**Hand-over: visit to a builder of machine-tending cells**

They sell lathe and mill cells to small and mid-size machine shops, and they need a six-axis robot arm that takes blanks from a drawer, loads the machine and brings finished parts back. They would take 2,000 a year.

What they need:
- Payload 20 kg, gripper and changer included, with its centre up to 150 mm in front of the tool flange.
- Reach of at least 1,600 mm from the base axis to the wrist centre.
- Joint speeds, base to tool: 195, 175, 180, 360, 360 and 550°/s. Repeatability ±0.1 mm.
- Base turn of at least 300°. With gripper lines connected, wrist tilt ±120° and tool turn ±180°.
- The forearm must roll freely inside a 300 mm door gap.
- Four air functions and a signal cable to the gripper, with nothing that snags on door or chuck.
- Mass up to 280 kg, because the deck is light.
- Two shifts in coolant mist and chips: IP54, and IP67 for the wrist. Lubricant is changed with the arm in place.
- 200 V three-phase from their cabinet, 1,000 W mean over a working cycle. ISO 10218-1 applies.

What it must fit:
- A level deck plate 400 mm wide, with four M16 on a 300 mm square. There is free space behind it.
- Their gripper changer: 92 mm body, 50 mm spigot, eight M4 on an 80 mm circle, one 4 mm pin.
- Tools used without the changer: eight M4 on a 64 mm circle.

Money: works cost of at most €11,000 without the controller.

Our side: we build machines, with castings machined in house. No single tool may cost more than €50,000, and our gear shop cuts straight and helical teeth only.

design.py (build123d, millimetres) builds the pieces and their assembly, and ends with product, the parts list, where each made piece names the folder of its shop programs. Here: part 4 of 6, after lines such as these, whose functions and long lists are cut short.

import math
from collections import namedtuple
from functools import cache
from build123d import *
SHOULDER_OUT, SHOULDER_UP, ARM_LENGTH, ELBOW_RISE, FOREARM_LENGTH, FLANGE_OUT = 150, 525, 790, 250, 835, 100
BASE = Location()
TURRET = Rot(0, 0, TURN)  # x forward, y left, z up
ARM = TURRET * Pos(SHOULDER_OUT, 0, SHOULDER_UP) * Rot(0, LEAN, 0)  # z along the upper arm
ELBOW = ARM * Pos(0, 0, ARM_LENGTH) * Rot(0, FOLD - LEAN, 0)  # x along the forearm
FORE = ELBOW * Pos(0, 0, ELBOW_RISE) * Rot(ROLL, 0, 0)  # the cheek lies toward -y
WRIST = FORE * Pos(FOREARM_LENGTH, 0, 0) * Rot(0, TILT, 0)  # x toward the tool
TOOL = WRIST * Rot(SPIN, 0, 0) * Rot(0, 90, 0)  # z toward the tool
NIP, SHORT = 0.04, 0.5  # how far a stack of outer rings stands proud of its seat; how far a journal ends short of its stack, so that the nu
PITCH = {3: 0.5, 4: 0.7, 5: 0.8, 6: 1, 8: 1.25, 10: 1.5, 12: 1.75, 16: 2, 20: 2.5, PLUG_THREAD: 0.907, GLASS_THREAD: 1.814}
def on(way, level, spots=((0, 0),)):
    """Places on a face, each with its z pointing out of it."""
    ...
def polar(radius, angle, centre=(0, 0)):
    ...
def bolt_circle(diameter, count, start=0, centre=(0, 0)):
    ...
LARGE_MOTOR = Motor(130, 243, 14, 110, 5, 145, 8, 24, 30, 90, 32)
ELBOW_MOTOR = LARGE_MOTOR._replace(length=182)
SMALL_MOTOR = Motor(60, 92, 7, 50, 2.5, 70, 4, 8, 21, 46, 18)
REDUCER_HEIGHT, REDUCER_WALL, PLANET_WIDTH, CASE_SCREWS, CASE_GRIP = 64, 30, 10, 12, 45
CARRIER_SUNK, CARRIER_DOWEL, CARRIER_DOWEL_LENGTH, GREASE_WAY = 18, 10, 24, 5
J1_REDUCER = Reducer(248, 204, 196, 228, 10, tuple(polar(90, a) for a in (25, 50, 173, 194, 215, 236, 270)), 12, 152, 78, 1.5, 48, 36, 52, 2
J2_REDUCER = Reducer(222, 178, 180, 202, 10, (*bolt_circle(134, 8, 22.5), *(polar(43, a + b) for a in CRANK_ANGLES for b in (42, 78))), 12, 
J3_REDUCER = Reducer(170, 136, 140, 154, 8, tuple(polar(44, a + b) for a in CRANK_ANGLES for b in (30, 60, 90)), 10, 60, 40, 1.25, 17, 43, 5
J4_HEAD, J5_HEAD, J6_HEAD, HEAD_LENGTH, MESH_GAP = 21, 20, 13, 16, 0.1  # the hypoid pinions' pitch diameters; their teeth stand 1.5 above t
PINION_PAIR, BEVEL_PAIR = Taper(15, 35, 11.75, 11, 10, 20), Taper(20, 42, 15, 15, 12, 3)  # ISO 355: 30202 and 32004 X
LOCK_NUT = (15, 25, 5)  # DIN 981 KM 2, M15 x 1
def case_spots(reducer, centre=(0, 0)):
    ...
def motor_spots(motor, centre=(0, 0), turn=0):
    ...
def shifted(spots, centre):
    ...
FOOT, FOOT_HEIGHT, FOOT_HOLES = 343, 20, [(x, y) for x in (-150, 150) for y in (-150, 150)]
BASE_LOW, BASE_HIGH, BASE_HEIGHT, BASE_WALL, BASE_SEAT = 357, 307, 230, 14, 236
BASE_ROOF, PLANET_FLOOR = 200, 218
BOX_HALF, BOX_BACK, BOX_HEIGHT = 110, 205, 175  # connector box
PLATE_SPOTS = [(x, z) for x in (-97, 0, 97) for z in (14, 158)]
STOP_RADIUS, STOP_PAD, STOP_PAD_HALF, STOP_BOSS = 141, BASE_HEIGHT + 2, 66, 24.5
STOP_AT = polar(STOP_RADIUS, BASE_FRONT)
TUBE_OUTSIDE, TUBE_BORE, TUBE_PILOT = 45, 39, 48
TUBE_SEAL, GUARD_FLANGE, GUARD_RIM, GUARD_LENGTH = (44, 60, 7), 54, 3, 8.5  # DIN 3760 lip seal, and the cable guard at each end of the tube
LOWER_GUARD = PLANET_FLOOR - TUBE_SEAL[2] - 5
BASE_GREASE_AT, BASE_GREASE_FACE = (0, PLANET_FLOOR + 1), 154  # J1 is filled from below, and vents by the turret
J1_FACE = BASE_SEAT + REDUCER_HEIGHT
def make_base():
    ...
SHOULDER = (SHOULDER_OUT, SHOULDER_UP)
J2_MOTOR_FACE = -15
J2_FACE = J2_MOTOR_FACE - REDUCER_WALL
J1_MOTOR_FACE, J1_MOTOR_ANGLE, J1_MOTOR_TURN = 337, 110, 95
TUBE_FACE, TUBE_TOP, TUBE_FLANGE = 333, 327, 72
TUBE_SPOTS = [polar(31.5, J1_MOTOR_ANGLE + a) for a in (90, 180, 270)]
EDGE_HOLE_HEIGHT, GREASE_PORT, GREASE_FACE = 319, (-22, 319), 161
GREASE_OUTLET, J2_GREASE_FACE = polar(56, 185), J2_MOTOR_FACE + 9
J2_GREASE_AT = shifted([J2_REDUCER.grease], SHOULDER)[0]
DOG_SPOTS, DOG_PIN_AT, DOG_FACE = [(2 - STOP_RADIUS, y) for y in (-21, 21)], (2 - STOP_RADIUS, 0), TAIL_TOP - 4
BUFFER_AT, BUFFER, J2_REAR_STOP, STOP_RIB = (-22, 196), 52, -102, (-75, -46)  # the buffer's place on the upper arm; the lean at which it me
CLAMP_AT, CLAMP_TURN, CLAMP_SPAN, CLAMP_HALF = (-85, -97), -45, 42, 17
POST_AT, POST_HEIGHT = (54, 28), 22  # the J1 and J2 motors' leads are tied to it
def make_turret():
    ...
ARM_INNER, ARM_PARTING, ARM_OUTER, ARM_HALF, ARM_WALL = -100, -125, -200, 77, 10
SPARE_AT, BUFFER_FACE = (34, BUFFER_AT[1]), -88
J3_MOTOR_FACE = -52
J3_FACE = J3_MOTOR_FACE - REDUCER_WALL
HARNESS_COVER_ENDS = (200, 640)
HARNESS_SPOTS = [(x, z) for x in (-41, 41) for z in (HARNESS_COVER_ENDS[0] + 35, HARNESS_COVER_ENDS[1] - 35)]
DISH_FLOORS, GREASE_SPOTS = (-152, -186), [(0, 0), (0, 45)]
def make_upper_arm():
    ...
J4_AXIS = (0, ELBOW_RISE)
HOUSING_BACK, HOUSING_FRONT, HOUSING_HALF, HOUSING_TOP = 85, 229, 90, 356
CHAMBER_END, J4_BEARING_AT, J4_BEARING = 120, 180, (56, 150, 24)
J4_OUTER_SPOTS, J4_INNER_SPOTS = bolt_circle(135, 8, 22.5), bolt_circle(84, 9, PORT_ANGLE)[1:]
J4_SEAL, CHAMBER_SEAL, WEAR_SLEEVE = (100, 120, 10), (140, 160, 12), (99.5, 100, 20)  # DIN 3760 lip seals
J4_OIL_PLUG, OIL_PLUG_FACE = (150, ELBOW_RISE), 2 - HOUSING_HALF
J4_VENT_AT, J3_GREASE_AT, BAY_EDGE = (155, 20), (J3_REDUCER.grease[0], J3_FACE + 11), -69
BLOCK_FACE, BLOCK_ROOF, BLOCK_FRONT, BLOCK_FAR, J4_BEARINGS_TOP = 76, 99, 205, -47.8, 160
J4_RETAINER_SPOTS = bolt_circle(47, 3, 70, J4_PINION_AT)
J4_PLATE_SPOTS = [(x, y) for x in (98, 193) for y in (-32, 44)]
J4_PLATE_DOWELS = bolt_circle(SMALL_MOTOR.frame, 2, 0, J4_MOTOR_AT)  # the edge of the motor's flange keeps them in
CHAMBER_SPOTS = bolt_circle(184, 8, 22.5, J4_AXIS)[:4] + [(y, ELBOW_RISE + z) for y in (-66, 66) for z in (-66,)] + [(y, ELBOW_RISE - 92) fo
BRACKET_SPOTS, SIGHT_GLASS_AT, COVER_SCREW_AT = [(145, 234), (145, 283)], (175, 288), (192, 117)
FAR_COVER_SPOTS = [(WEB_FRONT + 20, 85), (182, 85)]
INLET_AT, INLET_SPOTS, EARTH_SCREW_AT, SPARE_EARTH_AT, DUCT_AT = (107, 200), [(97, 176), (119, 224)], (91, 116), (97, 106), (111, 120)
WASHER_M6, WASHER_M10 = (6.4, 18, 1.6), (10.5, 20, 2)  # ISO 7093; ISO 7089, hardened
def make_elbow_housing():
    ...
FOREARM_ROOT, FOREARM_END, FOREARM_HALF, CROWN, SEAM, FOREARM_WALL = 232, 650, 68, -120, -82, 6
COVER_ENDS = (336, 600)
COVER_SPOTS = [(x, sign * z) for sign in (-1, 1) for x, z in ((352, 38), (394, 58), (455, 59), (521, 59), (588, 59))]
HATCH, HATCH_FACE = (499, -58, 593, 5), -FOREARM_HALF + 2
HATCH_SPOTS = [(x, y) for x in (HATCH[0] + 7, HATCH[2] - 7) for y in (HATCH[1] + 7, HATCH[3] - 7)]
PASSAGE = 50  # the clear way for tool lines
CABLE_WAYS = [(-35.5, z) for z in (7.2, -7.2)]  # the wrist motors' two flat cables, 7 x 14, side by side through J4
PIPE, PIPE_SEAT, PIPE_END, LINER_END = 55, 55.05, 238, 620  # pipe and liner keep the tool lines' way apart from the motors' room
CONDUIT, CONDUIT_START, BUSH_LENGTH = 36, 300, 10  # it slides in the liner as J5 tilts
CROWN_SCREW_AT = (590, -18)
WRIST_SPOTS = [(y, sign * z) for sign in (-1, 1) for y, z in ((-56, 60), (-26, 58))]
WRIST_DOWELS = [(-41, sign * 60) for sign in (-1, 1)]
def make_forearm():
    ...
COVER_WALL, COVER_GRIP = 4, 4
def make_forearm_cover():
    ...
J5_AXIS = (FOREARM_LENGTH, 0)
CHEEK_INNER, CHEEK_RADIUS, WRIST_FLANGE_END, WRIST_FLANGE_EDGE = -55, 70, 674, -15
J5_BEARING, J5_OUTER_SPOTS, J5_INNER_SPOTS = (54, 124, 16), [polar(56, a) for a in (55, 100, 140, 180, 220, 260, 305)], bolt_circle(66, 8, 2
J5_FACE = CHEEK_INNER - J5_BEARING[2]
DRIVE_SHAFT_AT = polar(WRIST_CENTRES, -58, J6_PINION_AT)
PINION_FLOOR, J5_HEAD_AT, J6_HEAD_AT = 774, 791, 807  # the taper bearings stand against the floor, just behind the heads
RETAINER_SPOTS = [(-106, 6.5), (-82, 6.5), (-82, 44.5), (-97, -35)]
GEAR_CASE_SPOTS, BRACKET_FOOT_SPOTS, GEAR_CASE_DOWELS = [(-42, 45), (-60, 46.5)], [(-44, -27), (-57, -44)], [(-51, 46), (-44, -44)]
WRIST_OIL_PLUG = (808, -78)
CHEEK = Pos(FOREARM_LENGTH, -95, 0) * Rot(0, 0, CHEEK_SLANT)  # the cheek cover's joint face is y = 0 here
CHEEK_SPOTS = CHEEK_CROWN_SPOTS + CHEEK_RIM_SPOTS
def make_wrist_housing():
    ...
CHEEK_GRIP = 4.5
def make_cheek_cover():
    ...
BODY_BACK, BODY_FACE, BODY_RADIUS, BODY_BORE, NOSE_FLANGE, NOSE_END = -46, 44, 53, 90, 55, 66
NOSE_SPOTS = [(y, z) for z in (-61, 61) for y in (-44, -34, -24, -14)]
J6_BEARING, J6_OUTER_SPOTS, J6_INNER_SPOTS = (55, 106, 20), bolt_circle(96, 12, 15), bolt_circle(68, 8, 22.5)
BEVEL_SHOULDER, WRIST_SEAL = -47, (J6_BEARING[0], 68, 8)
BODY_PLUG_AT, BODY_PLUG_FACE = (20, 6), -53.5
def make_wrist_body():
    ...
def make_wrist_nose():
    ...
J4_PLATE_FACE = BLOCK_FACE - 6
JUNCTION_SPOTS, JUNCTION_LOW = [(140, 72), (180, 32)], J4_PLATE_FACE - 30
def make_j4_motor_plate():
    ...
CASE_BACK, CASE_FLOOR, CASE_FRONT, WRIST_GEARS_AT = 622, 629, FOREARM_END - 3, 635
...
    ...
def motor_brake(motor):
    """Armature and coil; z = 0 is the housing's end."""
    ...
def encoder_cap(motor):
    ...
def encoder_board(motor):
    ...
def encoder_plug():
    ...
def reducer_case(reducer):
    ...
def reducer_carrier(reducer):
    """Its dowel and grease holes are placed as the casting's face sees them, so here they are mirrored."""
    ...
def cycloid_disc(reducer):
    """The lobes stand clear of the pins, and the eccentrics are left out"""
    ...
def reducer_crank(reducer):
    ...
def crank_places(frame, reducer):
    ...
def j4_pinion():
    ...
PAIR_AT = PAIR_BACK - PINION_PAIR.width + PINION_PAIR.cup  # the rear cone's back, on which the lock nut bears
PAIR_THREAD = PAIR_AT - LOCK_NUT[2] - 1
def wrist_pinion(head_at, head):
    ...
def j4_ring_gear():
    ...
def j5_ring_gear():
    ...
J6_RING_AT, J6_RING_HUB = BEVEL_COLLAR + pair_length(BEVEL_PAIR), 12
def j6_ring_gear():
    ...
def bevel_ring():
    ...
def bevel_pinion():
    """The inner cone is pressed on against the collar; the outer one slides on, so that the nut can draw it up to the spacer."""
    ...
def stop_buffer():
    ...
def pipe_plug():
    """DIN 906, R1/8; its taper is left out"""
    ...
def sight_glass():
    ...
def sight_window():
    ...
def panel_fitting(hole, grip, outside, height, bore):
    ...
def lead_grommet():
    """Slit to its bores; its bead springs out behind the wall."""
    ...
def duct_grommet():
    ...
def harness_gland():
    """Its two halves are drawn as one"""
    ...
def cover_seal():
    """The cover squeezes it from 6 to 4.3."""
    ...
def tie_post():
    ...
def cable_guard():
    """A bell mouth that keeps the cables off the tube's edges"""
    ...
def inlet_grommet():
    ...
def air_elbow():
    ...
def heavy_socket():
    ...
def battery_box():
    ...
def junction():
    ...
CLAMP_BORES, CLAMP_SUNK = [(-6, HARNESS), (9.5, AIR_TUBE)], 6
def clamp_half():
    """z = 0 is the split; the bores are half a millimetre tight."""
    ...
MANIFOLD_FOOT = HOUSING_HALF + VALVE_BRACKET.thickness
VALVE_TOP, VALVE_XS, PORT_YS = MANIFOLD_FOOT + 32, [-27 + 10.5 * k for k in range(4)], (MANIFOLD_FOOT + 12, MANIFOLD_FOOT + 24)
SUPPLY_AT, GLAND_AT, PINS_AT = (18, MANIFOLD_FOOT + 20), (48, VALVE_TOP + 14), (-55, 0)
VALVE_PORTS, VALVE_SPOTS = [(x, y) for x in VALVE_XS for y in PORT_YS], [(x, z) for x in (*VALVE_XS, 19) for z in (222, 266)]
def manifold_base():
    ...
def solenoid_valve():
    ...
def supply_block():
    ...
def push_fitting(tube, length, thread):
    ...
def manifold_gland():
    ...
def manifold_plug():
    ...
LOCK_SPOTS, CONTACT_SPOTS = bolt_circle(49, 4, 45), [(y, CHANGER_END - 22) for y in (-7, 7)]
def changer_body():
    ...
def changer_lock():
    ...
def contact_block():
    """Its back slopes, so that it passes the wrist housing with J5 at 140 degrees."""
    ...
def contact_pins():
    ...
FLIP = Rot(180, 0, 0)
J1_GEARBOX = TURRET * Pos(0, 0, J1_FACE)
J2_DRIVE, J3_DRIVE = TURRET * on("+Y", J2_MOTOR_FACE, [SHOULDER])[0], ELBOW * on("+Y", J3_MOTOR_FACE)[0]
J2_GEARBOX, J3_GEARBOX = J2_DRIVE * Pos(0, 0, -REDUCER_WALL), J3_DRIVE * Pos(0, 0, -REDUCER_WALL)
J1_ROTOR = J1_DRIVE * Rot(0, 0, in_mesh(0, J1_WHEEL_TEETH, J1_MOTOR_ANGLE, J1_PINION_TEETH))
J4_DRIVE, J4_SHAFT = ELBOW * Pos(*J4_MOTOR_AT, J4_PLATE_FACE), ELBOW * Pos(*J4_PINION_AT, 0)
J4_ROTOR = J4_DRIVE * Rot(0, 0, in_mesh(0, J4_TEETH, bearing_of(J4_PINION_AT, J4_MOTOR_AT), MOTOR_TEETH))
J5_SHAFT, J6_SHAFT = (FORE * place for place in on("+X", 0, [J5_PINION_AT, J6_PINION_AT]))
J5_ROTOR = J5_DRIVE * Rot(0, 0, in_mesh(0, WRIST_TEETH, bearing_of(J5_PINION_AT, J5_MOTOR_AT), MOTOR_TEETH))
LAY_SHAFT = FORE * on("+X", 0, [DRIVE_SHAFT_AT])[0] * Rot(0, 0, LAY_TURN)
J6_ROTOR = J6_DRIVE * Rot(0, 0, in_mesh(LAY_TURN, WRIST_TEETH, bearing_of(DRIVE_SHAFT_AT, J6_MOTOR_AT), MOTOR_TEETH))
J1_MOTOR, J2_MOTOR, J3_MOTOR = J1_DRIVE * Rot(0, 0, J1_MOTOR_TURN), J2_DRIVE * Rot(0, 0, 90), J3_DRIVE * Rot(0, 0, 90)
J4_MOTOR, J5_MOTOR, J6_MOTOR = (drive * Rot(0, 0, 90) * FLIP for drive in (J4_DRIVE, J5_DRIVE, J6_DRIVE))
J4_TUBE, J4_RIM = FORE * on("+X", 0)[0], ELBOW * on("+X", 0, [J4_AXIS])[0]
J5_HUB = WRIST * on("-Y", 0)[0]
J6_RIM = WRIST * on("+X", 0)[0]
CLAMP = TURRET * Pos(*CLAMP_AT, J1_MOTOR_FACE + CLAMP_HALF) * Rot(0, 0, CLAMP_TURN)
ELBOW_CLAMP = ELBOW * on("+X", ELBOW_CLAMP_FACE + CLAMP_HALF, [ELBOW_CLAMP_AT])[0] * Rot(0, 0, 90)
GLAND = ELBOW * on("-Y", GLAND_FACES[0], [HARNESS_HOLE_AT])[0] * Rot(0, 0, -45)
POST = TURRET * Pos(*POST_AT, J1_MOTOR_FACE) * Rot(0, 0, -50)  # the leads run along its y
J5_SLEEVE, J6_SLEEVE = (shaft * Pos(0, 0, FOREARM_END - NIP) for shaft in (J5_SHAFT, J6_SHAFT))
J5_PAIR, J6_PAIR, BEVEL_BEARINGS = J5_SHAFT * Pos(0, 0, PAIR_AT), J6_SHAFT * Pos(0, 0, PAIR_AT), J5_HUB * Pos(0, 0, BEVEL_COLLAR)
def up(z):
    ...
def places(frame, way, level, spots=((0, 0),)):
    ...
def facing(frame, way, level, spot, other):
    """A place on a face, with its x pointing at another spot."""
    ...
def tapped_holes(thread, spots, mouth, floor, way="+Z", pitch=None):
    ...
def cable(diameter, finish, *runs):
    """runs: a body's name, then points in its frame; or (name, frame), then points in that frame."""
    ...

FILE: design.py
def round_the_pipe(x, turns, way):
    """A wrist motor's flat cable: by the inlet, in a spiral that takes J4's turn, then through sleeve, ring gear and bearing."""
    return ("elbow", (INLET_AT[0], 70, INLET_AT[1]), *[(x, *polar(76 - 1.1 * k, -50 - 45 * k, J4_AXIS)) for k in range(17)],
            "forearm", *[(x, *polar(56 - 20 * k / turns, 180 - 45 * k)) for k in range(turns)], (0.7 * x + 0.3 * SLEEVE_BACK, CABLE_WAYS[way][0], CABLE_WAYS[way][1] - 8),
            *[(level, *CABLE_WAYS[way]) for level in (SLEEVE_BACK + 5, SLEEVE_END, 250, 262)])


def along_the_conduit(a=0, b=0, end=ADAPTER_END - 4):
    """Out of the liner, in an open bow , and through the hollow flange; a and b are a line's place in the conduit."""
    return ("forearm", *[(x, a + y, b + z) for x, y, z in ((CONDUIT_START, 0, 0), (LINER_END - 20, 0, 0), (LINER_END + 2, 0, 0), (656, 0, 5), (687, 3, 23), (710, 9, 55), (732, 16, 94))],
            "wrist", *[(x, a + y, b + z) for x, y, z in ((-101, 17, -93), (-111, 11, -55), (-101, 5, -25), (-80, 2, -7), (BODY_BACK, 0, 0), (-26, 0, 0))], "flange", (-b, a, 60), (-b, a, end))


def valve_tube(k, x, y):
    """A tube from a valve port, round the tied loop, through the J4 pipe and the conduit to the changer."""
    a, b = polar(5.5, 45 * k + 20)
    return cable(4, AIR, "elbow", (x, y, 192), (x, y, 178), (-24 + a, 112 + b, 140), (-48 + a, 108 + b, 100), (-78 + a * 0.7, 100 + b, 80 + a * 0.7), (-101 + a * 0.3, 84 + b, 98 + a), (-84 - a * 0.6, 62 + b, 138 + a * 0.8),
                 (-42 - a, 30 + b, 186), (10 - a * 0.5, 6 + b, 240 + a), (80, b, ELBOW_RISE + a), "forearm", (260, a, b), *along_the_conduit(1.4 * a, 1.4 * b, CHANGER_END - 10))


def lead_bundle(x, z):
    """Where a J1 or J2 lead passes the tie post."""
    return ("turret", POST), (x, -8, POST_HEIGHT + z), (x, 8, POST_HEIGHT + z), "turret"


def tie(at, along):
    """A cable tie round the valve tubes."""
    return cable(2, BLACK, "elbow", *[tuple(Plane(at, z_dir=along).from_local_coords((*polar(8.5, angle), 0))) for angle in range(0, 361, 45)])


BLACK, GREY, AIR, EARTH = "black rubber", "#a9a9a6 plastic", "#ecc81c plastic", "#6aa52c plastic"
TIE_Y = BOX_BACK - SHELF.ties[0][1]
PINION_THREADS = [{"male": True, "d": 8, "pitch": PITCH[8], "from": [0, 0, WRIST_GEARS_AT + SHORT], "to": [0, 0, WRIST_GEARS_AT - 5]},
                  {"male": True, "d": LOCK_NUT[0], "pitch": 1, "from": [0, 0, PAIR_AT + SHORT], "to": [0, 0, PAIR_THREAD]}]

if __name__ == "__main__":
    assembly = Compound(children=[
        BASE * make_base(),  # Base-1
        *[place * anchor_bolt() for place in places(BASE, "+Z", FOOT_HEIGHT, FOOT_HOLES)],  # Anchor bolt
        *[place * cap_screw(16, 16) for place in places(BASE, "+Z", STOP_PAD, [STOP_AT])],  # J1 stop screw
        up(LOWER_GUARD) * cable_guard(),  # Cable guard-1
        up(PLANET_FLOOR - TUBE_SEAL[2]) * lip_seal(*TUBE_SEAL),  # Lip seal 44x60x7-1
        up(J1_FACE) * reducer_case(J1_REDUCER),  # J1 reducer case-1
        J1_GEARBOX * reducer_carrier(J1_REDUCER),  # J1 reducer carrier-1
        *[place * cycloid_disc(J1_REDUCER) for place in [J1_GEARBOX * up(z) for z in (-35.6, -49.8)]],  # J1 cycloid disc
        *[place * reducer_crank(J1_REDUCER) for place in crank_places(J1_GEARBOX, J1_REDUCER)],  # J1 crank
        *[place * cap_screw(10, 60) for place in places(BASE, "+Z", BASE_SEAT + CASE_GRIP, case_spots(J1_REDUCER))],  # Screw M10x60
        on("-Y", BOX_BACK + CONNECTOR_PLATE.thickness)[0] * make_connector_plate(),  # Connector plate-1
        *[place * ring(3, 4.2, 8) for place in on("-Y", BOX_BACK + CONNECTOR_PLATE.thickness, BOARD_SPOTS)],  # Standoff
        on("-Y", BOX_BACK + CONNECTOR_PLATE.thickness - 8, [BOARD_AT])[0] * make_battery_board(),  # Battery board-1
        *[place * cap_screw(3, 8) for place in places(BASE, "-Y", BOX_BACK + CONNECTOR_PLATE.thickness - 8 - BOARD.thickness, BOARD_SPOTS)],  # Screw M3x8
        *[place * heavy_socket() for place in on("+Y", BOX_BACK + CONNECTOR_PLATE.thickness, SOCKETS)],  # Controller socket
        on("+Y", BOX_BACK + CONNECTOR_PLATE.thickness, [BATTERY_AT])[0] * battery_box(),  # Battery box-1
        *[place * cap_screw(4, 8) for place in places(BASE, "+Y", BOX_BACK + CONNECTOR_PLATE.thickness + 4, SOCKET_SPOTS + BATTERY_SPOTS)],  # Screw M4x8
        *[place * cap_screw(4, 8) for place in places(BASE, "+Y", BOX_BACK + CONNECTOR_PLATE.thickness, [EARTH_AT])],  # Earth screw
        on("-Y", BOX_BACK, [EARTH_AT])[0] * thin_nut(4, 7),  # Earth nut-1
        Pos(SHELF_AT[0], BOX_BACK, SHELF_AT[1]) * FLIP * make_cable_clamp_plate(),  # Cable clamp plate-1
        *[place * washer_screw(4, 6) for place in places(BASE, "-Y", BOX_BACK - SHELF.thickness, SHELF_SPOTS)],  # Screw M4x6
        on("+Y", BOX_BACK + CONNECTOR_PLATE.thickness, [AIR_INLET_AT])[0] * panel_fitting(16, 12, 22, 20, 10),  # Air inlet-1
        on("-Y", BOX_BACK, [AIR_INLET_AT])[0] * thin_nut(16, 24),  # Nut M16-1
        *[place * washer_screw(6, 14) for place in places(BASE, "+Y", BOX_BACK + CONNECTOR_PLATE.thickness, PLATE_SPOTS)],  # Washer screw M6x14
        TURRET * make_centre_gear(),  # Centre gear-1
        up(CENTRE_LOW) * inner_ring(TUBE_OUTSIDE, 58, 7),  # Bearing 6809 inner ring-1
        up(CENTRE_LOW) * outer_ring(TUBE_OUTSIDE, 58, 7),  # Bearing 6809 outer ring-1
        up(CENTRE_TOP - 7) * inner_ring(TUBE_OUTSIDE, 58, 7),  # Bearing 6809 inner ring-2
        up(CENTRE_TOP - 7) * outer_ring(TUBE_OUTSIDE, 58, 7),  # Bearing 6809 outer ring-2
        up(CENTRE_LOW - CIRCLIP[2]) * circlip(),  # Circlip 45-1
        TURRET * make_turret(),  # Turret-1
        *[place * dowel(CARRIER_DOWEL, CARRIER_DOWEL_LENGTH) for place in places(TURRET, "-Z", J1_FACE + CARRIER_DOWEL_LENGTH / 2, [DOG_PIN_AT])],  # Dowel 10x24
        facing(TURRET, "-Y", J2_FACE + CARRIER_DOWEL_LENGTH / 2, *shifted(J2_REDUCER.dowels, SHOULDER), SHOULDER) * diamond_pin(CARRIER_DOWEL, CARRIER_DOWEL_LENGTH),  # Diamond pin 10x24-1
        TURRET * make_j1_stop_dog(),  # J1 stop dog-1
        *[place * cap_screw(12, 80) for place in places(TURRET, "+Z", DOG_FACE, DOG_SPOTS)],  # Screw M12x80
        *[place * cap_screw(12, 55) for place in places(TURRET, "+Z", J1_MOTOR_FACE, J1_REDUCER.carrier_spots)],  # Screw M12x55
        TURRET * make_cable_tube(),  # Cable tube-1
        *[place * cap_screw(4, 10) for place in places(TURRET, "+Z", TUBE_FACE, TUBE_SPOTS)],  # Screw M4x10
        up(TUBE_FACE) * cable_guard(),  # Cable guard-2
        POST * tie_post(),  # Tie post-1
        POST * up(3) * cap_screw(6, 14),  # Screw M6x14-1
        *[place * pipe_plug() for place in places(TURRET, "+Y", GREASE_FACE, [GREASE_PORT])],  # Pipe plug
        *[place * pipe_plug() for place in places(TURRET, "+Z", J1_MOTOR_FACE, [GREASE_OUTLET])],  # Pipe plug
        CLAMP * FLIP * clamp_half(),  # Harness clamp half-1
        CLAMP * clamp_half(),  # Harness clamp half-2
        *[place * cap_screw(6, 40) for place in places(CLAMP, "+Z", CLAMP_HALF - CLAMP_SUNK, bolt_circle(CLAMP_SPAN, 2))],  # Screw M6x40
        J1_MOTOR * motor_housing(LARGE_MOTOR),  # Large motor housing-1
        J1_MOTOR * motor_stator(LARGE_MOTOR),  # Large motor stator-1
        J1_MOTOR * motor_seal(LARGE_MOTOR),  # Large motor seal-1
        J1_MOTOR * up(PILOT_RING_AT) * o_ring(*PILOT_RING),  # O-ring 107x2-1
        J1_ROTOR * motor_rotor(LARGE_MOTOR),  # Large motor rotor-1
        *[place * motor_bearing(LARGE_MOTOR) for place in [J1_MOTOR, J1_MOTOR * up(motor_levels(LARGE_MOTOR)[3])]],  # Large motor bearing
        J1_MOTOR * up(motor_levels(LARGE_MOTOR)[4]) * motor_brake(LARGE_MOTOR),  # Large motor brake-1
        J1_MOTOR * up(motor_levels(LARGE_MOTOR)[4]) * encoder_cap(LARGE_MOTOR),  # Large motor encoder cap-1
        J1_MOTOR * up(LARGE_MOTOR.length + LARGE_MOTOR.cap_height / 2) * encoder_board(LARGE_MOTOR),  # Large motor encoder board-1
        J1_MOTOR * up(motor_levels(LARGE_MOTOR)[4]) * encoder_plug(),  # Large motor encoder plug-1
        J1_ROTOR * up(-LARGE_MOTOR.shaft_length) * make_j1_pinion(),  # J1 pinion-1
        *[place * cap_screw(8, 25) for place in places(J1_MOTOR, "+Z", LARGE_MOTOR.flange, motor_spots(LARGE_MOTOR))],  # Screw M8x25
        ARM * make_upper_arm(),  # Upper arm-1
        places(ARM, "+Y", J2_FACE)[0] * reducer_case(J2_REDUCER),  # J2 reducer case-1
        J2_GEARBOX * reducer_carrier(J2_REDUCER),  # J2 reducer carrier-1
        *[place * cycloid_disc(J2_REDUCER) for place in [J2_GEARBOX * up(z) for z in (-35.6, -49.8)]],  # J2 cycloid disc
        *[place * reducer_crank(J2_REDUCER) for place in crank_places(J2_GEARBOX, J2_REDUCER)],  # J2 crank
        *[place * cap_screw(10, 60) for place in places(ARM, "+Y", J2_FACE - REDUCER_HEIGHT + CASE_GRIP, case_spots(J2_REDUCER))],  # Screw M10x60
        places(ARM, "+Y", J3_FACE, [(0, ARM_LENGTH)])[0] * reducer_case(J3_REDUCER),  # J3 reducer case-1
        J3_GEARBOX * reducer_carrier(J3_REDUCER),  # J3 reducer carrier-1
        *[place * cycloid_disc(J3_REDUCER) for place in [J3_GEARBOX * up(z) for z in (-35.6, -49.8)]],  # J3 cycloid disc
        *[place * reducer_crank(J3_REDUCER) for place in crank_places(J3_GEARBOX, J3_REDUCER)],  # J3 crank
        *[place * cap_screw(8, 60) for place in places(ARM, "+Y", J3_FACE - REDUCER_HEIGHT + CASE_GRIP, case_spots(J3_REDUCER, (0, ARM_LENGTH)))],  # Screw M8x60
        places(ARM, "+Y", BUFFER_FACE, [BUFFER_AT])[0] * stop_buffer(),  # J2 stop buffer-1
        *[place * cap_screw(12, 30) for place in places(ARM, "+Y", BUFFER_FACE + 14, [BUFFER_AT])],  # Screw M12x30
        *[place * pipe_plug() for place in places(ARM, "-Y", DISH_FLOORS[0], GREASE_SPOTS)],  # Pipe plug
        *[place * pipe_plug() for place in places(ARM, "-Y", DISH_FLOORS[1], shifted(GREASE_SPOTS, (0, ARM_LENGTH)))],  # Pipe plug
        places(ARM, "-Y", ARM_OUTER, [(0, HARNESS_COVER_ENDS[0])])[0] * make_harness_cover(),  # Harness cover-1
        *[place * make_harness_grip() for place in [ARM * Pos(0, ARM_OUTER, z) * FLIP for z in (HARNESS_COVER_ENDS[0] + HARNESS_GRIP.thickness, HARNESS_COVER_ENDS[1])]],  # Harness grip
        *[place * washer_screw(6, 14) for place in places(ARM, "-Y", ARM_OUTER - HARNESS_COVER.thickness, HARNESS_SPOTS)],  # Washer screw M6x14
        *[place * cap_screw(12, 30) for place in places(TURRET, "+Y", J2_MOTOR_FACE - CARRIER_SUNK, shifted(J2_REDUCER.carrier_spots, SHOULDER))],  # Screw M12x30
        J2_MOTOR * motor_housing(LARGE_MOTOR),  # Large motor housing-2
        J2_MOTOR * motor_stator(LARGE_MOTOR),  # Large motor stator-2
        J2_MOTOR * motor_seal(LARGE_MOTOR),  # Large motor seal-2
        J2_MOTOR * up(PILOT_RING_AT) * o_ring(*PILOT_RING),  # O-ring 107x2-2
        J2_DRIVE * motor_rotor(LARGE_MOTOR),  # Large motor rotor-2
        *[place * motor_bearing(LARGE_MOTOR) for place in [J2_MOTOR, J2_MOTOR * up(motor_levels(LARGE_MOTOR)[3])]],  # Large motor bearing
        J2_MOTOR * up(motor_levels(LARGE_MOTOR)[4]) * motor_brake(LARGE_MOTOR),  # Large motor brake-2
        J2_MOTOR * up(motor_levels(LARGE_MOTOR)[4]) * encoder_cap(LARGE_MOTOR),  # Large motor encoder cap-2
        J2_MOTOR * up(LARGE_MOTOR.length + LARGE_MOTOR.cap_height / 2) * encoder_board(LARGE_MOTOR),  # Large motor encoder board-2
        J2_MOTOR * up(motor_levels(LARGE_MOTOR)[4]) * encoder_plug(),  # Large motor encoder plug-2
        J2_DRIVE * make_input_pinion(),  # Input pinion-1
        *[place * cap_screw(6, 90) for place in places(J2_DRIVE, "-Z", PINION_TIP_AT)],  # Screw M6x90
        *[place * cap_screw(8, 25) for place in places(J2_MOTOR, "+Z", LARGE_MOTOR.flange, motor_spots(LARGE_MOTOR))],  # Screw M8x25
        ELBOW * make_elbow_housing(),  # Elbow housing-1
        facing(ELBOW, "-Y", J3_FACE + CARRIER_DOWEL_LENGTH / 2, *J3_REDUCER.dowels, (0, 0)) * diamond_pin(CARRIER_DOWEL, CARRIER_DOWEL_LENGTH),  # Diamond pin 10x24-2
        J4_RIM * up(HOUSING_FRONT - 2) * FLIP * lip_seal(*J4_SEAL),  # Lip seal 100x120x10-1
        J4_RIM * up(J4_BEARING_AT + J4_BEARING[2]) * FLIP * bolted_outer(J4_BEARING, 110, 6, J4_OUTER_SPOTS),  # J4 bearing outer ring-1
        J4_TUBE * up(J4_BEARING_AT) * j4_inner_ring(),  # J4 bearing inner ring-1
        *[place * cap_screw(6, 35) for place in places(J4_RIM, "-Z", J4_BEARING_AT, J4_OUTER_SPOTS)],  # Screw M6x35
        FORE * make_forearm(),  # Forearm-1
        J4_TUBE * up(FOREARM_ROOT - WEAR_SLEEVE[2]) * ring(*WEAR_SLEEVE),  # Wear sleeve-1
        J4_TUBE * make_forearm_liner(),  # Forearm liner-1
        J4_TUBE * up(LINER_END - BUSH_LENGTH) * ring(CONDUIT + 1, PASSAGE + 0.6, BUSH_LENGTH),  # Conduit bush-1
        J4_TUBE * up(J4_BEARING_AT) * FLIP * j4_ring_gear(),  # J4 ring gear-1
        *[place * cap_screw(8, 50) for place in places(FORE, "-X", J4_BEARING_AT - 10, J4_INNER_SPOTS)],  # Screw M8x50
        J4_SHAFT * j4_pinion(),  # J4 hypoid pinion-1
        J4_SHAFT * up(J4_BEARINGS_TOP - 10) * inner_ring(17, 35, 10),  # Bearing 7003 inner ring-1
        J4_SHAFT * up(J4_BEARINGS_TOP - 10) * outer_ring(17, 35, 10),  # Bearing 7003 outer ring-1
        J4_SHAFT * up(J4_BEARINGS_TOP - 20) * inner_ring(17, 35, 10),  # Bearing 7003 inner ring-2
        J4_SHAFT * up(J4_BEARINGS_TOP - 20) * outer_ring(17, 35, 10),  # Bearing 7003 outer ring-2
        J4_SHAFT * up(J4_STACK_AT + 20) * make_j4_spacer(),  # J4 spacer-1
        J4_SHAFT * up(J4_STACK_AT + 20) * make_j4_outer_spacer(),  # J4 outer spacer-1
        J4_SHAFT * up(J4_STACK_AT + 10) * inner_ring(17, 35, 10),  # Bearing 7003 inner ring-3
        J4_SHAFT * up(J4_STACK_AT + 10) * outer_ring(17, 35, 10),  # Bearing 7003 outer ring-3
        J4_SHAFT * up(J4_STACK_AT) * inner_ring(17, 35, 10),  # Bearing 7003 inner ring-4
        J4_SHAFT * up(J4_STACK_AT) * outer_ring(17, 35, 10),  # Bearing 7003 outer ring-4
        ELBOW * up(BLOCK_ROOF - J4_RETAINER.thickness) * make_j4_retainer(),  # J4 retainer-1
        *[place * washer_screw(4, 10) for place in places(ELBOW, "-Z", BLOCK_ROOF - J4_RETAINER.thickness, J4_RETAINER_SPOTS)],  # Washer screw M4x10
        J4_SHAFT * up(J4_WHEEL_AT - NIP) * make_j4_wheel(),  # J4 wheel-1
        J4_SHAFT * up(J4_WHEEL_AT - NIP - 5) * thin_nut(10, 16),  # Nut M10-1
        facing(ELBOW, "-Z", BLOCK_FACE + 6, *J4_PLATE_DOWELS) * dowel(4, 12),  # Dowel 4x12-1
        facing(ELBOW, "-Z", BLOCK_FACE + 6, *J4_PLATE_DOWELS[::-1]) * diamond_pin(4, 12),  # Diamond pin 4x12-1
        ELBOW * make_j4_motor_plate(),  # J4 motor plate-1
        ELBOW * cover_seal(),  # Motor cover seal-1
        *[place * cap_screw(5, 16) for place in places(ELBOW, "-Z", J4_PLATE_FACE, J4_PLATE_SPOTS)],  # Screw M5x16
        J4_MOTOR * motor_housing(SMALL_MOTOR),  # Small motor housing-1
        J4_MOTOR * motor_stator(SMALL_MOTOR),  # Small motor stator-1
        J4_MOTOR * motor_seal(SMALL_MOTOR),  # Small motor seal-1
        J4_ROTOR * FLIP * motor_rotor(SMALL_MOTOR),  # Small motor rotor-1
        *[place * motor_bearing(SMALL_MOTOR) for place in [J4_MOTOR, J4_MOTOR * up(motor_levels(SMALL_MOTOR)[3])]],  # Small motor bearing
        J4_MOTOR * up(motor_levels(SMALL_MOTOR)[4]) * motor_brake(SMALL_MOTOR),  # Small motor brake-1
        J4_MOTOR * up(motor_levels(SMALL_MOTOR)[4]) * encoder_cap(SMALL_MOTOR),  # Small motor encoder cap-1
        J4_MOTOR * up(SMALL_MOTOR.length + SMALL_MOTOR.cap_height / 2) * encoder_board(SMALL_MOTOR),  # Small motor encoder board-1
        J4_ROTOR * up(SMALL_MOTOR.shaft_length - 9) * make_motor_gear(),  # Motor gear-1
        *[place * cap_screw(4, 12) for place in places(J4_MOTOR, "+Z", SMALL_MOTOR.flange, motor_spots(SMALL_MOTOR))],  # Screw M4x12
        ELBOW * junction(),  # Harness junction-1
        *[place * cap_screw(4, 25) for place in places(ELBOW, "-Z", J4_PLATE_FACE - 20, JUNCTION_SPOTS)],  # Screw M4x25
        J4_RIM * up(CHAMBER_END) * lip_seal(*CHAMBER_SEAL),  # Lip seal 140x160x12-1
        J4_TUBE * make_j4_pipe(),  # J4 pipe-1
        J4_TUBE * make_chamber_sleeve(),  # Chamber sleeve-1

        *[place * cap_screw(5, 50) for place in places(FORE, "-X", SLEEVE_HEADS, SLEEVE_SPOTS)],  # Screw M5x50
        ELBOW * make_chamber_cover(),  # Chamber cover-1
        J4_RIM * up(CHAMBER_COVER_BACK) * lip_seal(*REAR_SEAL),  # Lip seal 70x85x8-1
        *[place * cap_screw(4, 16) for place in places(ELBOW, "-X", CHAMBER_COVER_BACK, CHAMBER_SPOTS)],  # Screw M4x16
        *[place * pipe_plug() for place in places(ELBOW, "-Y", OIL_PLUG_FACE, [J4_OIL_PLUG])],  # Pipe plug
        places(ELBOW, "+Y", HOUSING_HALF, [SIGHT_GLASS_AT])[0] * sight_glass(),  # Sight glass-1
        places(ELBOW, "+Y", HOUSING_HALF, [SIGHT_GLASS_AT])[0] * sight_window(),  # Sight window-1
        places(ELBOW, "-Y", HOUSING_HALF + INLET_PLATE.thickness)[0] * make_inlet_plate(),  # Inlet plate-1
        *[place * cap_screw(4, 10) for place in places(ELBOW, "+Y", HOUSING_HALF + INLET_PLATE.thickness, INLET_SPOTS)],  # Screw M4x10
        places(ELBOW, "+Y", HOUSING_HALF + INLET_PLATE.thickness, [INLET_AT])[0] * inlet_grommet(),  # Inlet grommet-1
        *[place * cap_screw(5, 8) for place in places(ELBOW, "+Y", HOUSING_HALF, [EARTH_SCREW_AT, SPARE_EARTH_AT])],  # Screw M5x8
        places(ELBOW, "+Y", HOUSING_HALF, [DUCT_AT])[0] * duct_grommet(),  # Duct grommet-1
        ELBOW_CLAMP * FLIP * clamp_half(),  # Harness clamp half-3
        ELBOW_CLAMP * clamp_half(),  # Harness clamp half-4
        *[place * cap_screw(6, 40) for place in places(ELBOW_CLAMP, "+Z", CLAMP_HALF - CLAMP_SUNK, bolt_circle(CLAMP_SPAN, 2))],  # Screw M6x40
        FORE * make_wrist_housing(),  # Wrist housing-1
        places(FORE, "+Y", J5_FACE, [J5_AXIS])[0] * bolted_outer(J5_BEARING, 90, 5, J5_OUTER_SPOTS, 5),  # J5 bearing outer ring-1
        J5_HUB * up(-CHEEK_INNER) * bolted_inner(J5_BEARING, 90, 5, J5_INNER_SPOTS),  # J5 bearing inner ring-1
        *[place * cap_screw(5, 18) for place in places(FORE, "+Y", CHEEK_INNER - 5, shifted(J5_OUTER_SPOTS, J5_AXIS))],  # Screw M5x18
        WRIST * make_wrist_body(),  # Wrist body-1
        J5_HUB * bevel_pinion(),  # J6 bevel pinion-1
        *[place * taper_cone(BEVEL_PAIR) for place in back_to_back(BEVEL_BEARINGS, BEVEL_PAIR)],  # Bearing 32004 cone
        *[place * taper_cup(BEVEL_PAIR) for place in back_to_back(BEVEL_BEARINGS, BEVEL_PAIR)],  # Bearing 32004 cup
        BEVEL_BEARINGS * up(BEVEL_PAIR.cone) * cone_spacer(BEVEL_PAIR),  # Bearing 32004 cone spacer-1
        BEVEL_BEARINGS * up(BEVEL_PAIR.width) * cup_spacer(BEVEL_PAIR),  # Bearing 32004 cup spacer-1
        J6_RIM * up(BODY_BACK) * lip_seal(*WRIST_SEAL),  # Lip seal 55x68x8-1
        WRIST * make_wrist_nose(),  # Wrist nose-1
        J6_RIM * up(NOSE_END) * bolted_outer(J6_BEARING, 83, 4, J6_OUTER_SPOTS, 4.5, 87.98),  # J6 bearing outer ring-1
        TOOL * up(NOSE_END) * bolted_inner(J6_BEARING, 83, 4, J6_INNER_SPOTS),  # J6 bearing inner ring-1
        *[place * cap_screw(4, 25) for place in places(WRIST, "+X", J6_FACE - 4.5, J6_OUTER_SPOTS)],  # Screw M4x25
        TOOL * make_tool_flange(),  # Tool flange-1
        TOOL * bevel_ring(),  # J6 bevel ring-1
        *[place * cap_screw(4, 40) for place in places(TOOL, "+Z", FLANGE_OUT - 5, J6_INNER_SPOTS)],  # Screw M4x40
        *[place * cap_screw(5, 20) for place in places(WRIST, "+X", NOSE_FLANGE, NOSE_SPOTS)],  # Screw M5x20
        TOOL * up(BODY_BACK + 0.5) * ring(CONDUIT - 0.5, PASSAGE + 0.6, 2 * BUSH_LENGTH),  # Conduit grip-1
        J5_HUB * up(-J5_FACE) * j5_ring_gear(),  # J5 ring gear-1
        *[place * cap_screw(5, 30) for place in places(WRIST, "-Y", J5_FACE - 6, J5_INNER_SPOTS)],  # Screw M5x30
        J5_HUB * up(J6_RING_AT) * j6_ring_gear(),  # J6 ring gear-1
        J5_HUB * up(J6_RING_AT + J6_RING_HUB) * lock_nut(),  # Lock nut KM2-1
        J5_SHAFT * wrist_pinion(J5_HEAD_AT, J5_HEAD),  # J5 hypoid pinion-1
        *[place * taper_cone(PINION_PAIR) for place in back_to_back(J5_PAIR, PINION_PAIR)],  # Bearing 30202 cone
        *[place * taper_cup(PINION_PAIR) for place in back_to_back(J5_PAIR, PINION_PAIR)],  # Bearing 30202 cup
        J5_PAIR * up(PINION_PAIR.cone) * cone_spacer(PINION_PAIR),  # Bearing 30202 cone spacer-1
        J5_PAIR * up(PINION_PAIR.width) * cup_spacer(PINION_PAIR),  # Bearing 30202 cup spacer-1
        J5_PAIR * up(-LOCK_NUT[2]) * lock_nut(),  # Lock nut KM2-2
        J5_SLEEVE * make_pinion_sleeve(),  # Pinion sleeve-1
        J5_SLEEVE * up(PINION_SEAL_STOP - PINION_SEAL[2]) * lip_seal(*PINION_SEAL),  # Lip seal 14x26x7-1
        J5_SLEEVE * up(SLEEVE_RING_AT) * o_ring(*SLEEVE_RING),  # O-ring 32x1.5-1
        J5_SHAFT * up(FOREARM_END) * inner_ring(12, 28, 8),  # Bearing 6001 inner ring-1
        J5_SHAFT * up(FOREARM_END) * outer_ring(12, 28, 8),  # Bearing 6001 outer ring-1
        J6_SHAFT * wrist_pinion(J6_HEAD_AT, J6_HEAD),  # J6 hypoid pinion-1
        *[place * taper_cone(PINION_PAIR) for place in back_to_back(J6_PAIR, PINION_PAIR)],  # Bearing 30202 cone
        *[place * taper_cup(PINION_PAIR) for place in back_to_back(J6_PAIR, PINION_PAIR)],  # Bearing 30202 cup
        J6_PAIR * up(PINION_PAIR.cone) * cone_spacer(PINION_PAIR),  # Bearing 30202 cone spacer-2
        J6_PAIR * up(PINION_PAIR.width) * cup_spacer(PINION_PAIR),  # Bearing 30202 cup spacer-2
        J6_PAIR * up(-LOCK_NUT[2]) * lock_nut(),  # Lock nut KM2-3
        J6_SLEEVE * make_pinion_sleeve(),  # Pinion sleeve-2
        J6_SLEEVE * up(PINION_SEAL_STOP - PINION_SEAL[2]) * lip_seal(*PINION_SEAL),  # Lip seal 14x26x7-2
        J6_SLEEVE * up(SLEEVE_RING_AT) * o_ring(*SLEEVE_RING),  # O-ring 32x1.5-2
        J6_SHAFT * up(FOREARM_END) * inner_ring(12, 28, 8),  # Bearing 6001 inner ring-2
        J6_SHAFT * up(FOREARM_END) * outer_ring(12, 28, 8),  # Bearing 6001 outer ring-2
        places(FORE, "+X", CASE_FRONT)[0] * make_pinion_retainer(),  # Pinion retainer-1
        *[place * washer_screw(4, 12, button_screw) for place in places(FORE, "-X", CASE_FRONT, RETAINER_SPOTS)],  # Retainer screw
        J5_SHAFT * up(WRIST_GEARS_AT) * make_wrist_wheel(),  # Wrist wheel-1
        J5_SHAFT * up(WRIST_GEARS_AT - 4) * thin_nut(8, 13),  # Nut M8-1
        J6_SHAFT * up(WRIST_GEARS_AT) * make_wrist_wheel(),  # Wrist wheel-2
        J6_SHAFT * up(WRIST_GEARS_AT - 4) * thin_nut(8, 13),  # Nut M8-2
        facing(FORE, "-X", FOREARM_END + 7, *GEAR_CASE_DOWELS) * dowel(4, 16),  # Dowel 4x16-1
        facing(FORE, "-X", FOREARM_END + 7, *GEAR_CASE_DOWELS[::-1]) * diamond_pin(4, 16),  # Diamond pin 4x16-1
        facing(FORE, "-X", FOREARM_END + 8, *WRIST_DOWELS) * dowel(6, 16),  # Dowel 6x16-1
        facing(FORE, "-X", FOREARM_END + 8, *WRIST_DOWELS[::-1]) * diamond_pin(6, 16),  # Diamond pin 6x16-1
        FORE * make_gear_case(),  # Gear case-1
        J5_MOTOR * motor_housing(SMALL_MOTOR),  # Small motor housing-2
        J5_MOTOR * motor_stator(SMALL_MOTOR),  # Small motor stator-2
        J5_MOTOR * motor_seal(SMALL_MOTOR),  # Small motor seal-2
        J5_ROTOR * FLIP * motor_rotor(SMALL_MOTOR),  # Small motor rotor-2
        *[place * motor_bearing(SMALL_MOTOR) for place in [J5_MOTOR, J5_MOTOR * up(motor_levels(SMALL_MOTOR)[3])]],  # Small motor bearing
        J5_MOTOR * up(motor_levels(SMALL_MOTOR)[4]) * motor_brake(SMALL_MOTOR),  # Small motor brake-2
        J5_MOTOR * up(motor_levels(SMALL_MOTOR)[4]) * encoder_cap(SMALL_MOTOR),  # Small motor encoder cap-2
        J5_MOTOR * up(SMALL_MOTOR.length + SMALL_MOTOR.cap_height / 2) * encoder_board(SMALL_MOTOR),  # Small motor encoder board-2
        J5_ROTOR * up(SMALL_MOTOR.shaft_length - 9) * make_motor_gear(),  # Motor gear-2
        *[place * cap_screw(4, 12) for place in places(J5_MOTOR, "+Z", SMALL_MOTOR.flange, motor_spots(SMALL_MOTOR))],  # Screw M4x12
        FORE * make_shaft_bracket(),  # Shaft bracket-1
        facing(FORE, "-X", CASE_BACK + 6, *BRACKET_DOWEL, DRIVE_SHAFT_AT) * diamond_pin(4, 12),  # Diamond pin 4x12-2
        facing(FORE, "-X", BRACKET_BACK + 6, *J6_PLATE_DOWELS) * dowel(4, 12),  # Dowel 4x12-2
        facing(FORE, "-X", BRACKET_BACK + 6, *J6_PLATE_DOWELS[::-1]) * diamond_pin(4, 12),  # Diamond pin 4x12-3
        LAY_SHAFT * make_drive_shaft(),  # Drive shaft-1
        LAY_SHAFT * up(BRACKET_FLOOR) * inner_ring(10, 19, 5),  # Bearing 6800 inner ring-1
        LAY_SHAFT * up(BRACKET_FLOOR) * outer_ring(10, 19, 5),  # Bearing 6800 outer ring-1
        LAY_SHAFT * up(CASE_BACK - 5) * inner_ring(10, 19, 5),  # Bearing 6800 inner ring-2
        LAY_SHAFT * up(CASE_BACK - 5) * outer_ring(10, 19, 5),  # Bearing 6800 outer ring-2
        LAY_SHAFT * up(SHAFT_KEYS[0][1]) * shaft_key(10, SHAFT_KEYS[0][2]),  # Key 3x3x7-1
        LAY_SHAFT * up(SHAFT_KEYS[1][1]) * shaft_key(8, SHAFT_KEYS[1][2]),  # Key 2x2x6-1
        LAY_SHAFT * up(REAR_GEARS_AT) * make_shaft_wheel(),  # Shaft wheel-1
        FORE * make_j6_motor_plate(),  # J6 motor plate-1
        J6_MOTOR * motor_housing(SMALL_MOTOR),  # Small motor housing-3
        J6_MOTOR * motor_stator(SMALL_MOTOR),  # Small motor stator-3
        J6_MOTOR * motor_seal(SMALL_MOTOR),  # Small motor seal-3
        J6_ROTOR * FLIP * motor_rotor(SMALL_MOTOR),  # Small motor rotor-3
        *[place * motor_bearing(SMALL_MOTOR) for place in [J6_MOTOR, J6_MOTOR * up(motor_levels(SMALL_MOTOR)[3])]],  # Small motor bearing
        J6_MOTOR * up(motor_levels(SMALL_MOTOR)[4]) * motor_brake(SMALL_MOTOR),  # Small motor brake-3
        J6_MOTOR * up(motor_levels(SMALL_MOTOR)[4]) * encoder_cap(SMALL_MOTOR),  # Small motor encoder cap-3
        J6_MOTOR * up(SMALL_MOTOR.length + SMALL_MOTOR.cap_height / 2) * encoder_board(SMALL_MOTOR),  # Small motor encoder board-3
        J6_ROTOR * up(SMALL_MOTOR.shaft_length - 9) * make_motor_gear(),  # Motor gear-3
        *[place * cap_screw(4, 20) for place in places(FORE, "-X", J6_MOTOR_FACE - SMALL_MOTOR.flange, J6_LONG_SPOTS)],  # Screw M4x20
        *[place * cap_screw(4, 12) for place in places(FORE, "-X", J6_MOTOR_FACE - SMALL_MOTOR.flange, J6_SHORT_SPOTS)],  # Screw M4x12
        LAY_SHAFT * up(WRIST_GEARS_AT - 1) * make_motor_gear(),  # Motor gear-4
        *[place * cap_screw(4, 35) for place in places(FORE, "-X", CASE_BACK, GEAR_CASE_SPOTS)],  # Screw M4x35
        *[place * cap_screw(5, 50) for place in places(FORE, "-X", BRACKET_FOOT, BRACKET_FOOT_SPOTS)],  # Screw M5x50
        FORE * CHEEK * make_cheek_cover(),  # Cheek cover-1
        *[place * cap_screw(4, 10) for place in places(FORE * CHEEK, "-Y", -CHEEK_GRIP, CHEEK_SPOTS)],  # Screw M4x10
        *[place * pipe_plug() for place in places(FORE, "+Z", CHEEK_RADIUS - 1, [WRIST_OIL_PLUG])],  # Pipe plug
        *[place * cap_screw(6, 35) for place in places(FORE, "+X", WRIST_FLANGE_END, WRIST_SPOTS)],  # Screw M6x35
        places(FORE, "-Y", SEAM)[0] * make_cover_gasket(),  # Cover gasket-1
        places(FORE, "+X", COVER_ENDS[1] - END_GASKET.thickness)[0] * make_end_gasket(),  # End gasket-1
        FORE * make_forearm_cover(),  # Forearm cover-1
        *[place * button_screw(4, 6) for place in places(FORE, "-Y", CROWN + 1, [CROWN_SCREW_AT])],  # Leak test screw
        *[place * cap_screw(4, 12) for place in places(FORE, "-Y", SEAM - COVER_GRIP, COVER_SPOTS)],  # Screw M4x12
        FORE * up(HATCH_FACE - HATCH_GASKET.thickness) * make_hatch_gasket(),  # Hatch gasket-1
        FORE * up(HATCH_TOP) * make_hatch(),  # Hatch-1
        *[place * washer_screw(4, 10) for place in places(FORE, "-Z", HATCH_TOP, HATCH_SPOTS)],  # Washer screw M4x10
        ELBOW * make_motor_cover(),  # Motor cover-1
        places(ELBOW, "+Y", USER_FACES[0], [USER_SOCKET_AT])[0] * panel_fitting(24, 8, 36, 24, 11),  # User socket-1
        places(ELBOW, "-Y", USER_FACES[1], [USER_SOCKET_AT])[0] * thin_nut(24, 30, 6),  # Lock nut M24-1
        places(ELBOW, "+Y", AIR_FACES[0], [AIR_OUTLET_AT])[0] * Rot(0, 0, -145) * air_elbow(),  # Air elbow-1
        places(ELBOW, "-Y", AIR_FACES[1], [AIR_OUTLET_AT])[0] * thin_nut(12, 18),  # Nut M12x1.5-1
        GLAND * harness_gland(),  # Harness gland-1
        places(ELBOW, "+Y", GLAND_FACES[1], [HARNESS_HOLE_AT])[0] * thin_nut(GLAND_THREAD, 46, 5),  # Lock nut M40-1
        places(ELBOW, "-Z", CUP_FLOOR, [LEAD_HOLE_AT])[0] * lead_grommet(),  # Lead grommet-1
        *[place * ring(*WASHER_M6) for place in places(ELBOW, "+Y", CUP_SEATS[0], [COVER_SCREW_AT])],  # Washer M6
        *[place * cap_screw(6, 12) for place in places(ELBOW, "+Y", CUP_SEATS[0] + 1.6, [COVER_SCREW_AT])],  # Screw M6x12
        *[place * ring(*WASHER_M6) for place in places(ELBOW, "-Y", CUP_SEATS[1], FAR_COVER_SPOTS)],  # Washer M6
        *[place * cap_screw(6, 12) for place in places(ELBOW, "-Y", CUP_SEATS[1] - 1.6, FAR_COVER_SPOTS)],  # Screw M6x12
        *[place * ring(*WASHER_M10) for place in places(ELBOW, "+Y", J3_MOTOR_FACE - CARRIER_SUNK, J3_REDUCER.carrier_spots)],  # Washer M10
        *[place * cap_screw(10, 30) for place in places(ELBOW, "+Y", J3_MOTOR_FACE - CARRIER_SUNK + WASHER_M10[2], J3_REDUCER.carrier_spots)],  # Screw M10x30
        J3_MOTOR * motor_housing(ELBOW_MOTOR),  # Elbow motor housing-1
        J3_MOTOR * motor_stator(ELBOW_MOTOR),  # Elbow motor stator-1
        J3_MOTOR * motor_seal(ELBOW_MOTOR),  # Elbow motor seal-1
        J3_MOTOR * up(PILOT_RING_AT) * o_ring(*PILOT_RING),  # O-ring 107x2-3
        J3_DRIVE * motor_rotor(ELBOW_MOTOR),  # Elbow motor rotor-1
        *[place * motor_bearing(ELBOW_MOTOR) for place in [J3_MOTOR, J3_MOTOR * up(motor_levels(ELBOW_MOTOR)[3])]],  # Elbow motor bearing
        J3_MOTOR * up(motor_levels(ELBOW_MOTOR)[4]) * motor_brake(ELBOW_MOTOR),  # Elbow motor brake-1
        J3_MOTOR * up(motor_levels(ELBOW_MOTOR)[4]) * encoder_cap(ELBOW_MOTOR),  # Elbow motor encoder cap-1
        J3_MOTOR * up(ELBOW_MOTOR.length + ELBOW_MOTOR.cap_height / 2) * encoder_board(ELBOW_MOTOR),  # Elbow motor encoder board-1
        J3_MOTOR * up(motor_levels(ELBOW_MOTOR)[4]) * encoder_plug(),  # Elbow motor encoder plug-1
        J3_DRIVE * make_input_pinion(),  # Input pinion-2
        *[place * cap_screw(6, 90) for place in places(J3_DRIVE, "-Z", PINION_TIP_AT)],  # Screw M6x90
        *[place * cap_screw(8, 25) for place in places(J3_MOTOR, "+Z", LARGE_MOTOR.flange, motor_spots(LARGE_MOTOR))],  # Screw M8x25
        places(ELBOW, "-Y", MANIFOLD_FOOT)[0] * make_valve_bracket(),  # Valve bracket-1
        *[place * washer_screw(6, 12) for place in places(ELBOW, "+Y", MANIFOLD_FOOT, BRACKET_SPOTS)],  # Bracket screw
        ELBOW * manifold_base(),  # Manifold base-1
        *[place * solenoid_valve() for place in [ELBOW * Pos(x, VALVE_TOP, 0) for x in VALVE_XS]],  # Solenoid valve
        ELBOW * supply_block(),  # Supply block-1
        *[place * push_fitting(4, 14, 5) for place in places(ELBOW, "-Z", 206, VALVE_PORTS)],  # Valve fitting
        places(ELBOW, "-Z", 206, [SUPPLY_AT])[0] * push_fitting(10, 24, 12),  # Supply fitting-1
        places(ELBOW, "-Z", 205, [GLAND_AT])[0] * manifold_gland(),  # Manifold gland-1
        ELBOW * manifold_plug(),  # Manifold plug-1
        *[place * cap_screw(3, 20) for place in places(ELBOW, "+Y", VALVE_TOP + 15, VALVE_SPOTS)],  # Valve screw
        *[place * cap_screw(4, 14) for place in places(ELBOW, "+Y", MANIFOLD_FOOT + 10, MANIFOLD_SPOTS)],  # Manifold screw
        facing(TOOL, "+Z", FLANGE_OUT - 5, *TOOL_DOWEL, (0, 0)) * diamond_pin(4, 10),  # Diamond pin 4x10-1
        TOOL * make_changer_adapter(),  # Changer adapter-1
        facing(TOOL, "+Z", ADAPTER_END - 5, *CHANGER_DOWEL, (0, 0)) * diamond_pin(4, 10),  # Diamond pin 4x10-2
        *[place * cap_screw(4, 20) for place in places(TOOL, "+Z", FLANGE_OUT + 13, TOOL_SPOTS)],  # Screw M4x20
        TOOL * changer_body(),  # Changer body-1
        TOOL * up(CHANGER_END) * changer_lock(),  # Changer lock-1
        TOOL * contact_block(),  # Contact block-1
        TOOL * Pos(*PINS_AT, CHANGER_END) * contact_pins(),  # Contact pins-1
        *[place * cap_screw(3, 8) for place in places(TOOL, "+Z", CHANGER_END, LOCK_SPOTS)],  # Screw M3x8
        *[place * cap_screw(4, 16) for place in places(TOOL, "-X", -50, CONTACT_SPOTS)],  # Screw M4x16
        *[place * cap_screw(4, 25) for place in places(TOOL, "+Z", ADAPTER_END + 16, CHANGER_SPOTS)],  # Screw M4x25
        *[place * pipe_plug() for place in places(BASE, "+Y", BASE_GREASE_FACE, [BASE_GREASE_AT])],  # Pipe plug
        *[place * pipe_plug() for place in places(TURRET, "+Y", J2_GREASE_FACE, [J2_GREASE_AT])],  # Pipe plug
        *[place * pipe_plug() for place in places(ELBOW, "-Z", BAY_EDGE + 1, [J3_GREASE_AT])],  # Pipe plug
        *[place * pipe_plug() for place in places(ELBOW, "+Z", HOUSING_TOP - 1, [J4_VENT_AT])],  # Pipe plug
        *[place * pipe_plug() for place in places(WRIST, "-Z", BODY_PLUG_FACE, [BODY_PLUG_AT])],  # Pipe plug
    ])

    product = {
        "name": "Six-axis machine-tending arm, 20 kg",
        "yearly": 2000,
        "part_of": "machine-tending cell",
        "stands": False,
        "mounted": ["Base-1"],
        # The A356 castings are heat treated to T6, and those that hold oil are impregnated, before they are machined; their routes leave both out
        # Screws are grade 12.9. They, the nuts and the plugs go in with thread-locking sealant, which also shuts the holes that open into grease or oil
        # Flanges that close grease or oil, the pipe's end, and the chamber sleeve's nose round the cable port, get liquid gasket, which has no thickness here
        # Grease crosses each of J1 to J3 from one face of its reducer to the other. J4 and the wrist have a plug to fill and one to vent, and the taper bearings are open to the oil.
        # The spur gears of J4 run in its oil. Those of J5 and J6 are packed with grease for life before their rooms are closed; the 6001 and 6800 bearings are sealed.
        # The motors are ordered with short keyed shafts. The anchor bolts belong to the cell, whose guards keep hands from the moving arm.
        "pieces": {
            "Base": {"folder": "base", "material": "cast iron", "finish": "#3b3b39 paint"},
            "Anchor bolt": {"bought": "M16 anchor bolt of the cell deck, down to the deck", "finish": "blackened steel", "material": "bolt steel 23MnB4", "hosted": True, "threads": [{"male": True, "d": 16, "pitch": PITCH[16], "from": [0, 0, 0], "to": [0, 0, -FOOT_HEIGHT]}]},
            "J1 stop screw": {"bought": "ISO4762 M16x16", "finish": "blackened steel"},
            "Cable guard": {"bought": "insulating cable bush for a 48 mm hole", "finish": "black plastic", "material": "PA6", "grams": 7},
            "Lip seal 44x60x7": {"bought": "radial lip seal 44x60x7", "finish": "black rubber", "material": "rubber NBR"},
            "J1 reducer case": {"bought": "hollow cycloidal reducer, 52 pins, 980 Nm rated, 2450 Nm peak", "finish": "blackened steel", "material": "alloy steel 42CrMo4", "grams": 7600},
            "J1 reducer carrier": {"bought": "hollow cycloidal reducer, 52 pins, 980 Nm rated, 2450 Nm peak", "finish": "blackened steel", "material": "alloy steel 42CrMo4", "grams": 7000, "threads": tapped_holes(J1_REDUCER.carrier_screw, J1_REDUCER.carrier_spots, 0, -20)},
            "J1 cycloid disc": {"bought": "hollow cycloidal reducer, 52 pins, 980 Nm rated, 2450 Nm peak", "finish": "steel", "material": "bearing steel 100Cr6", "grams": 1900},
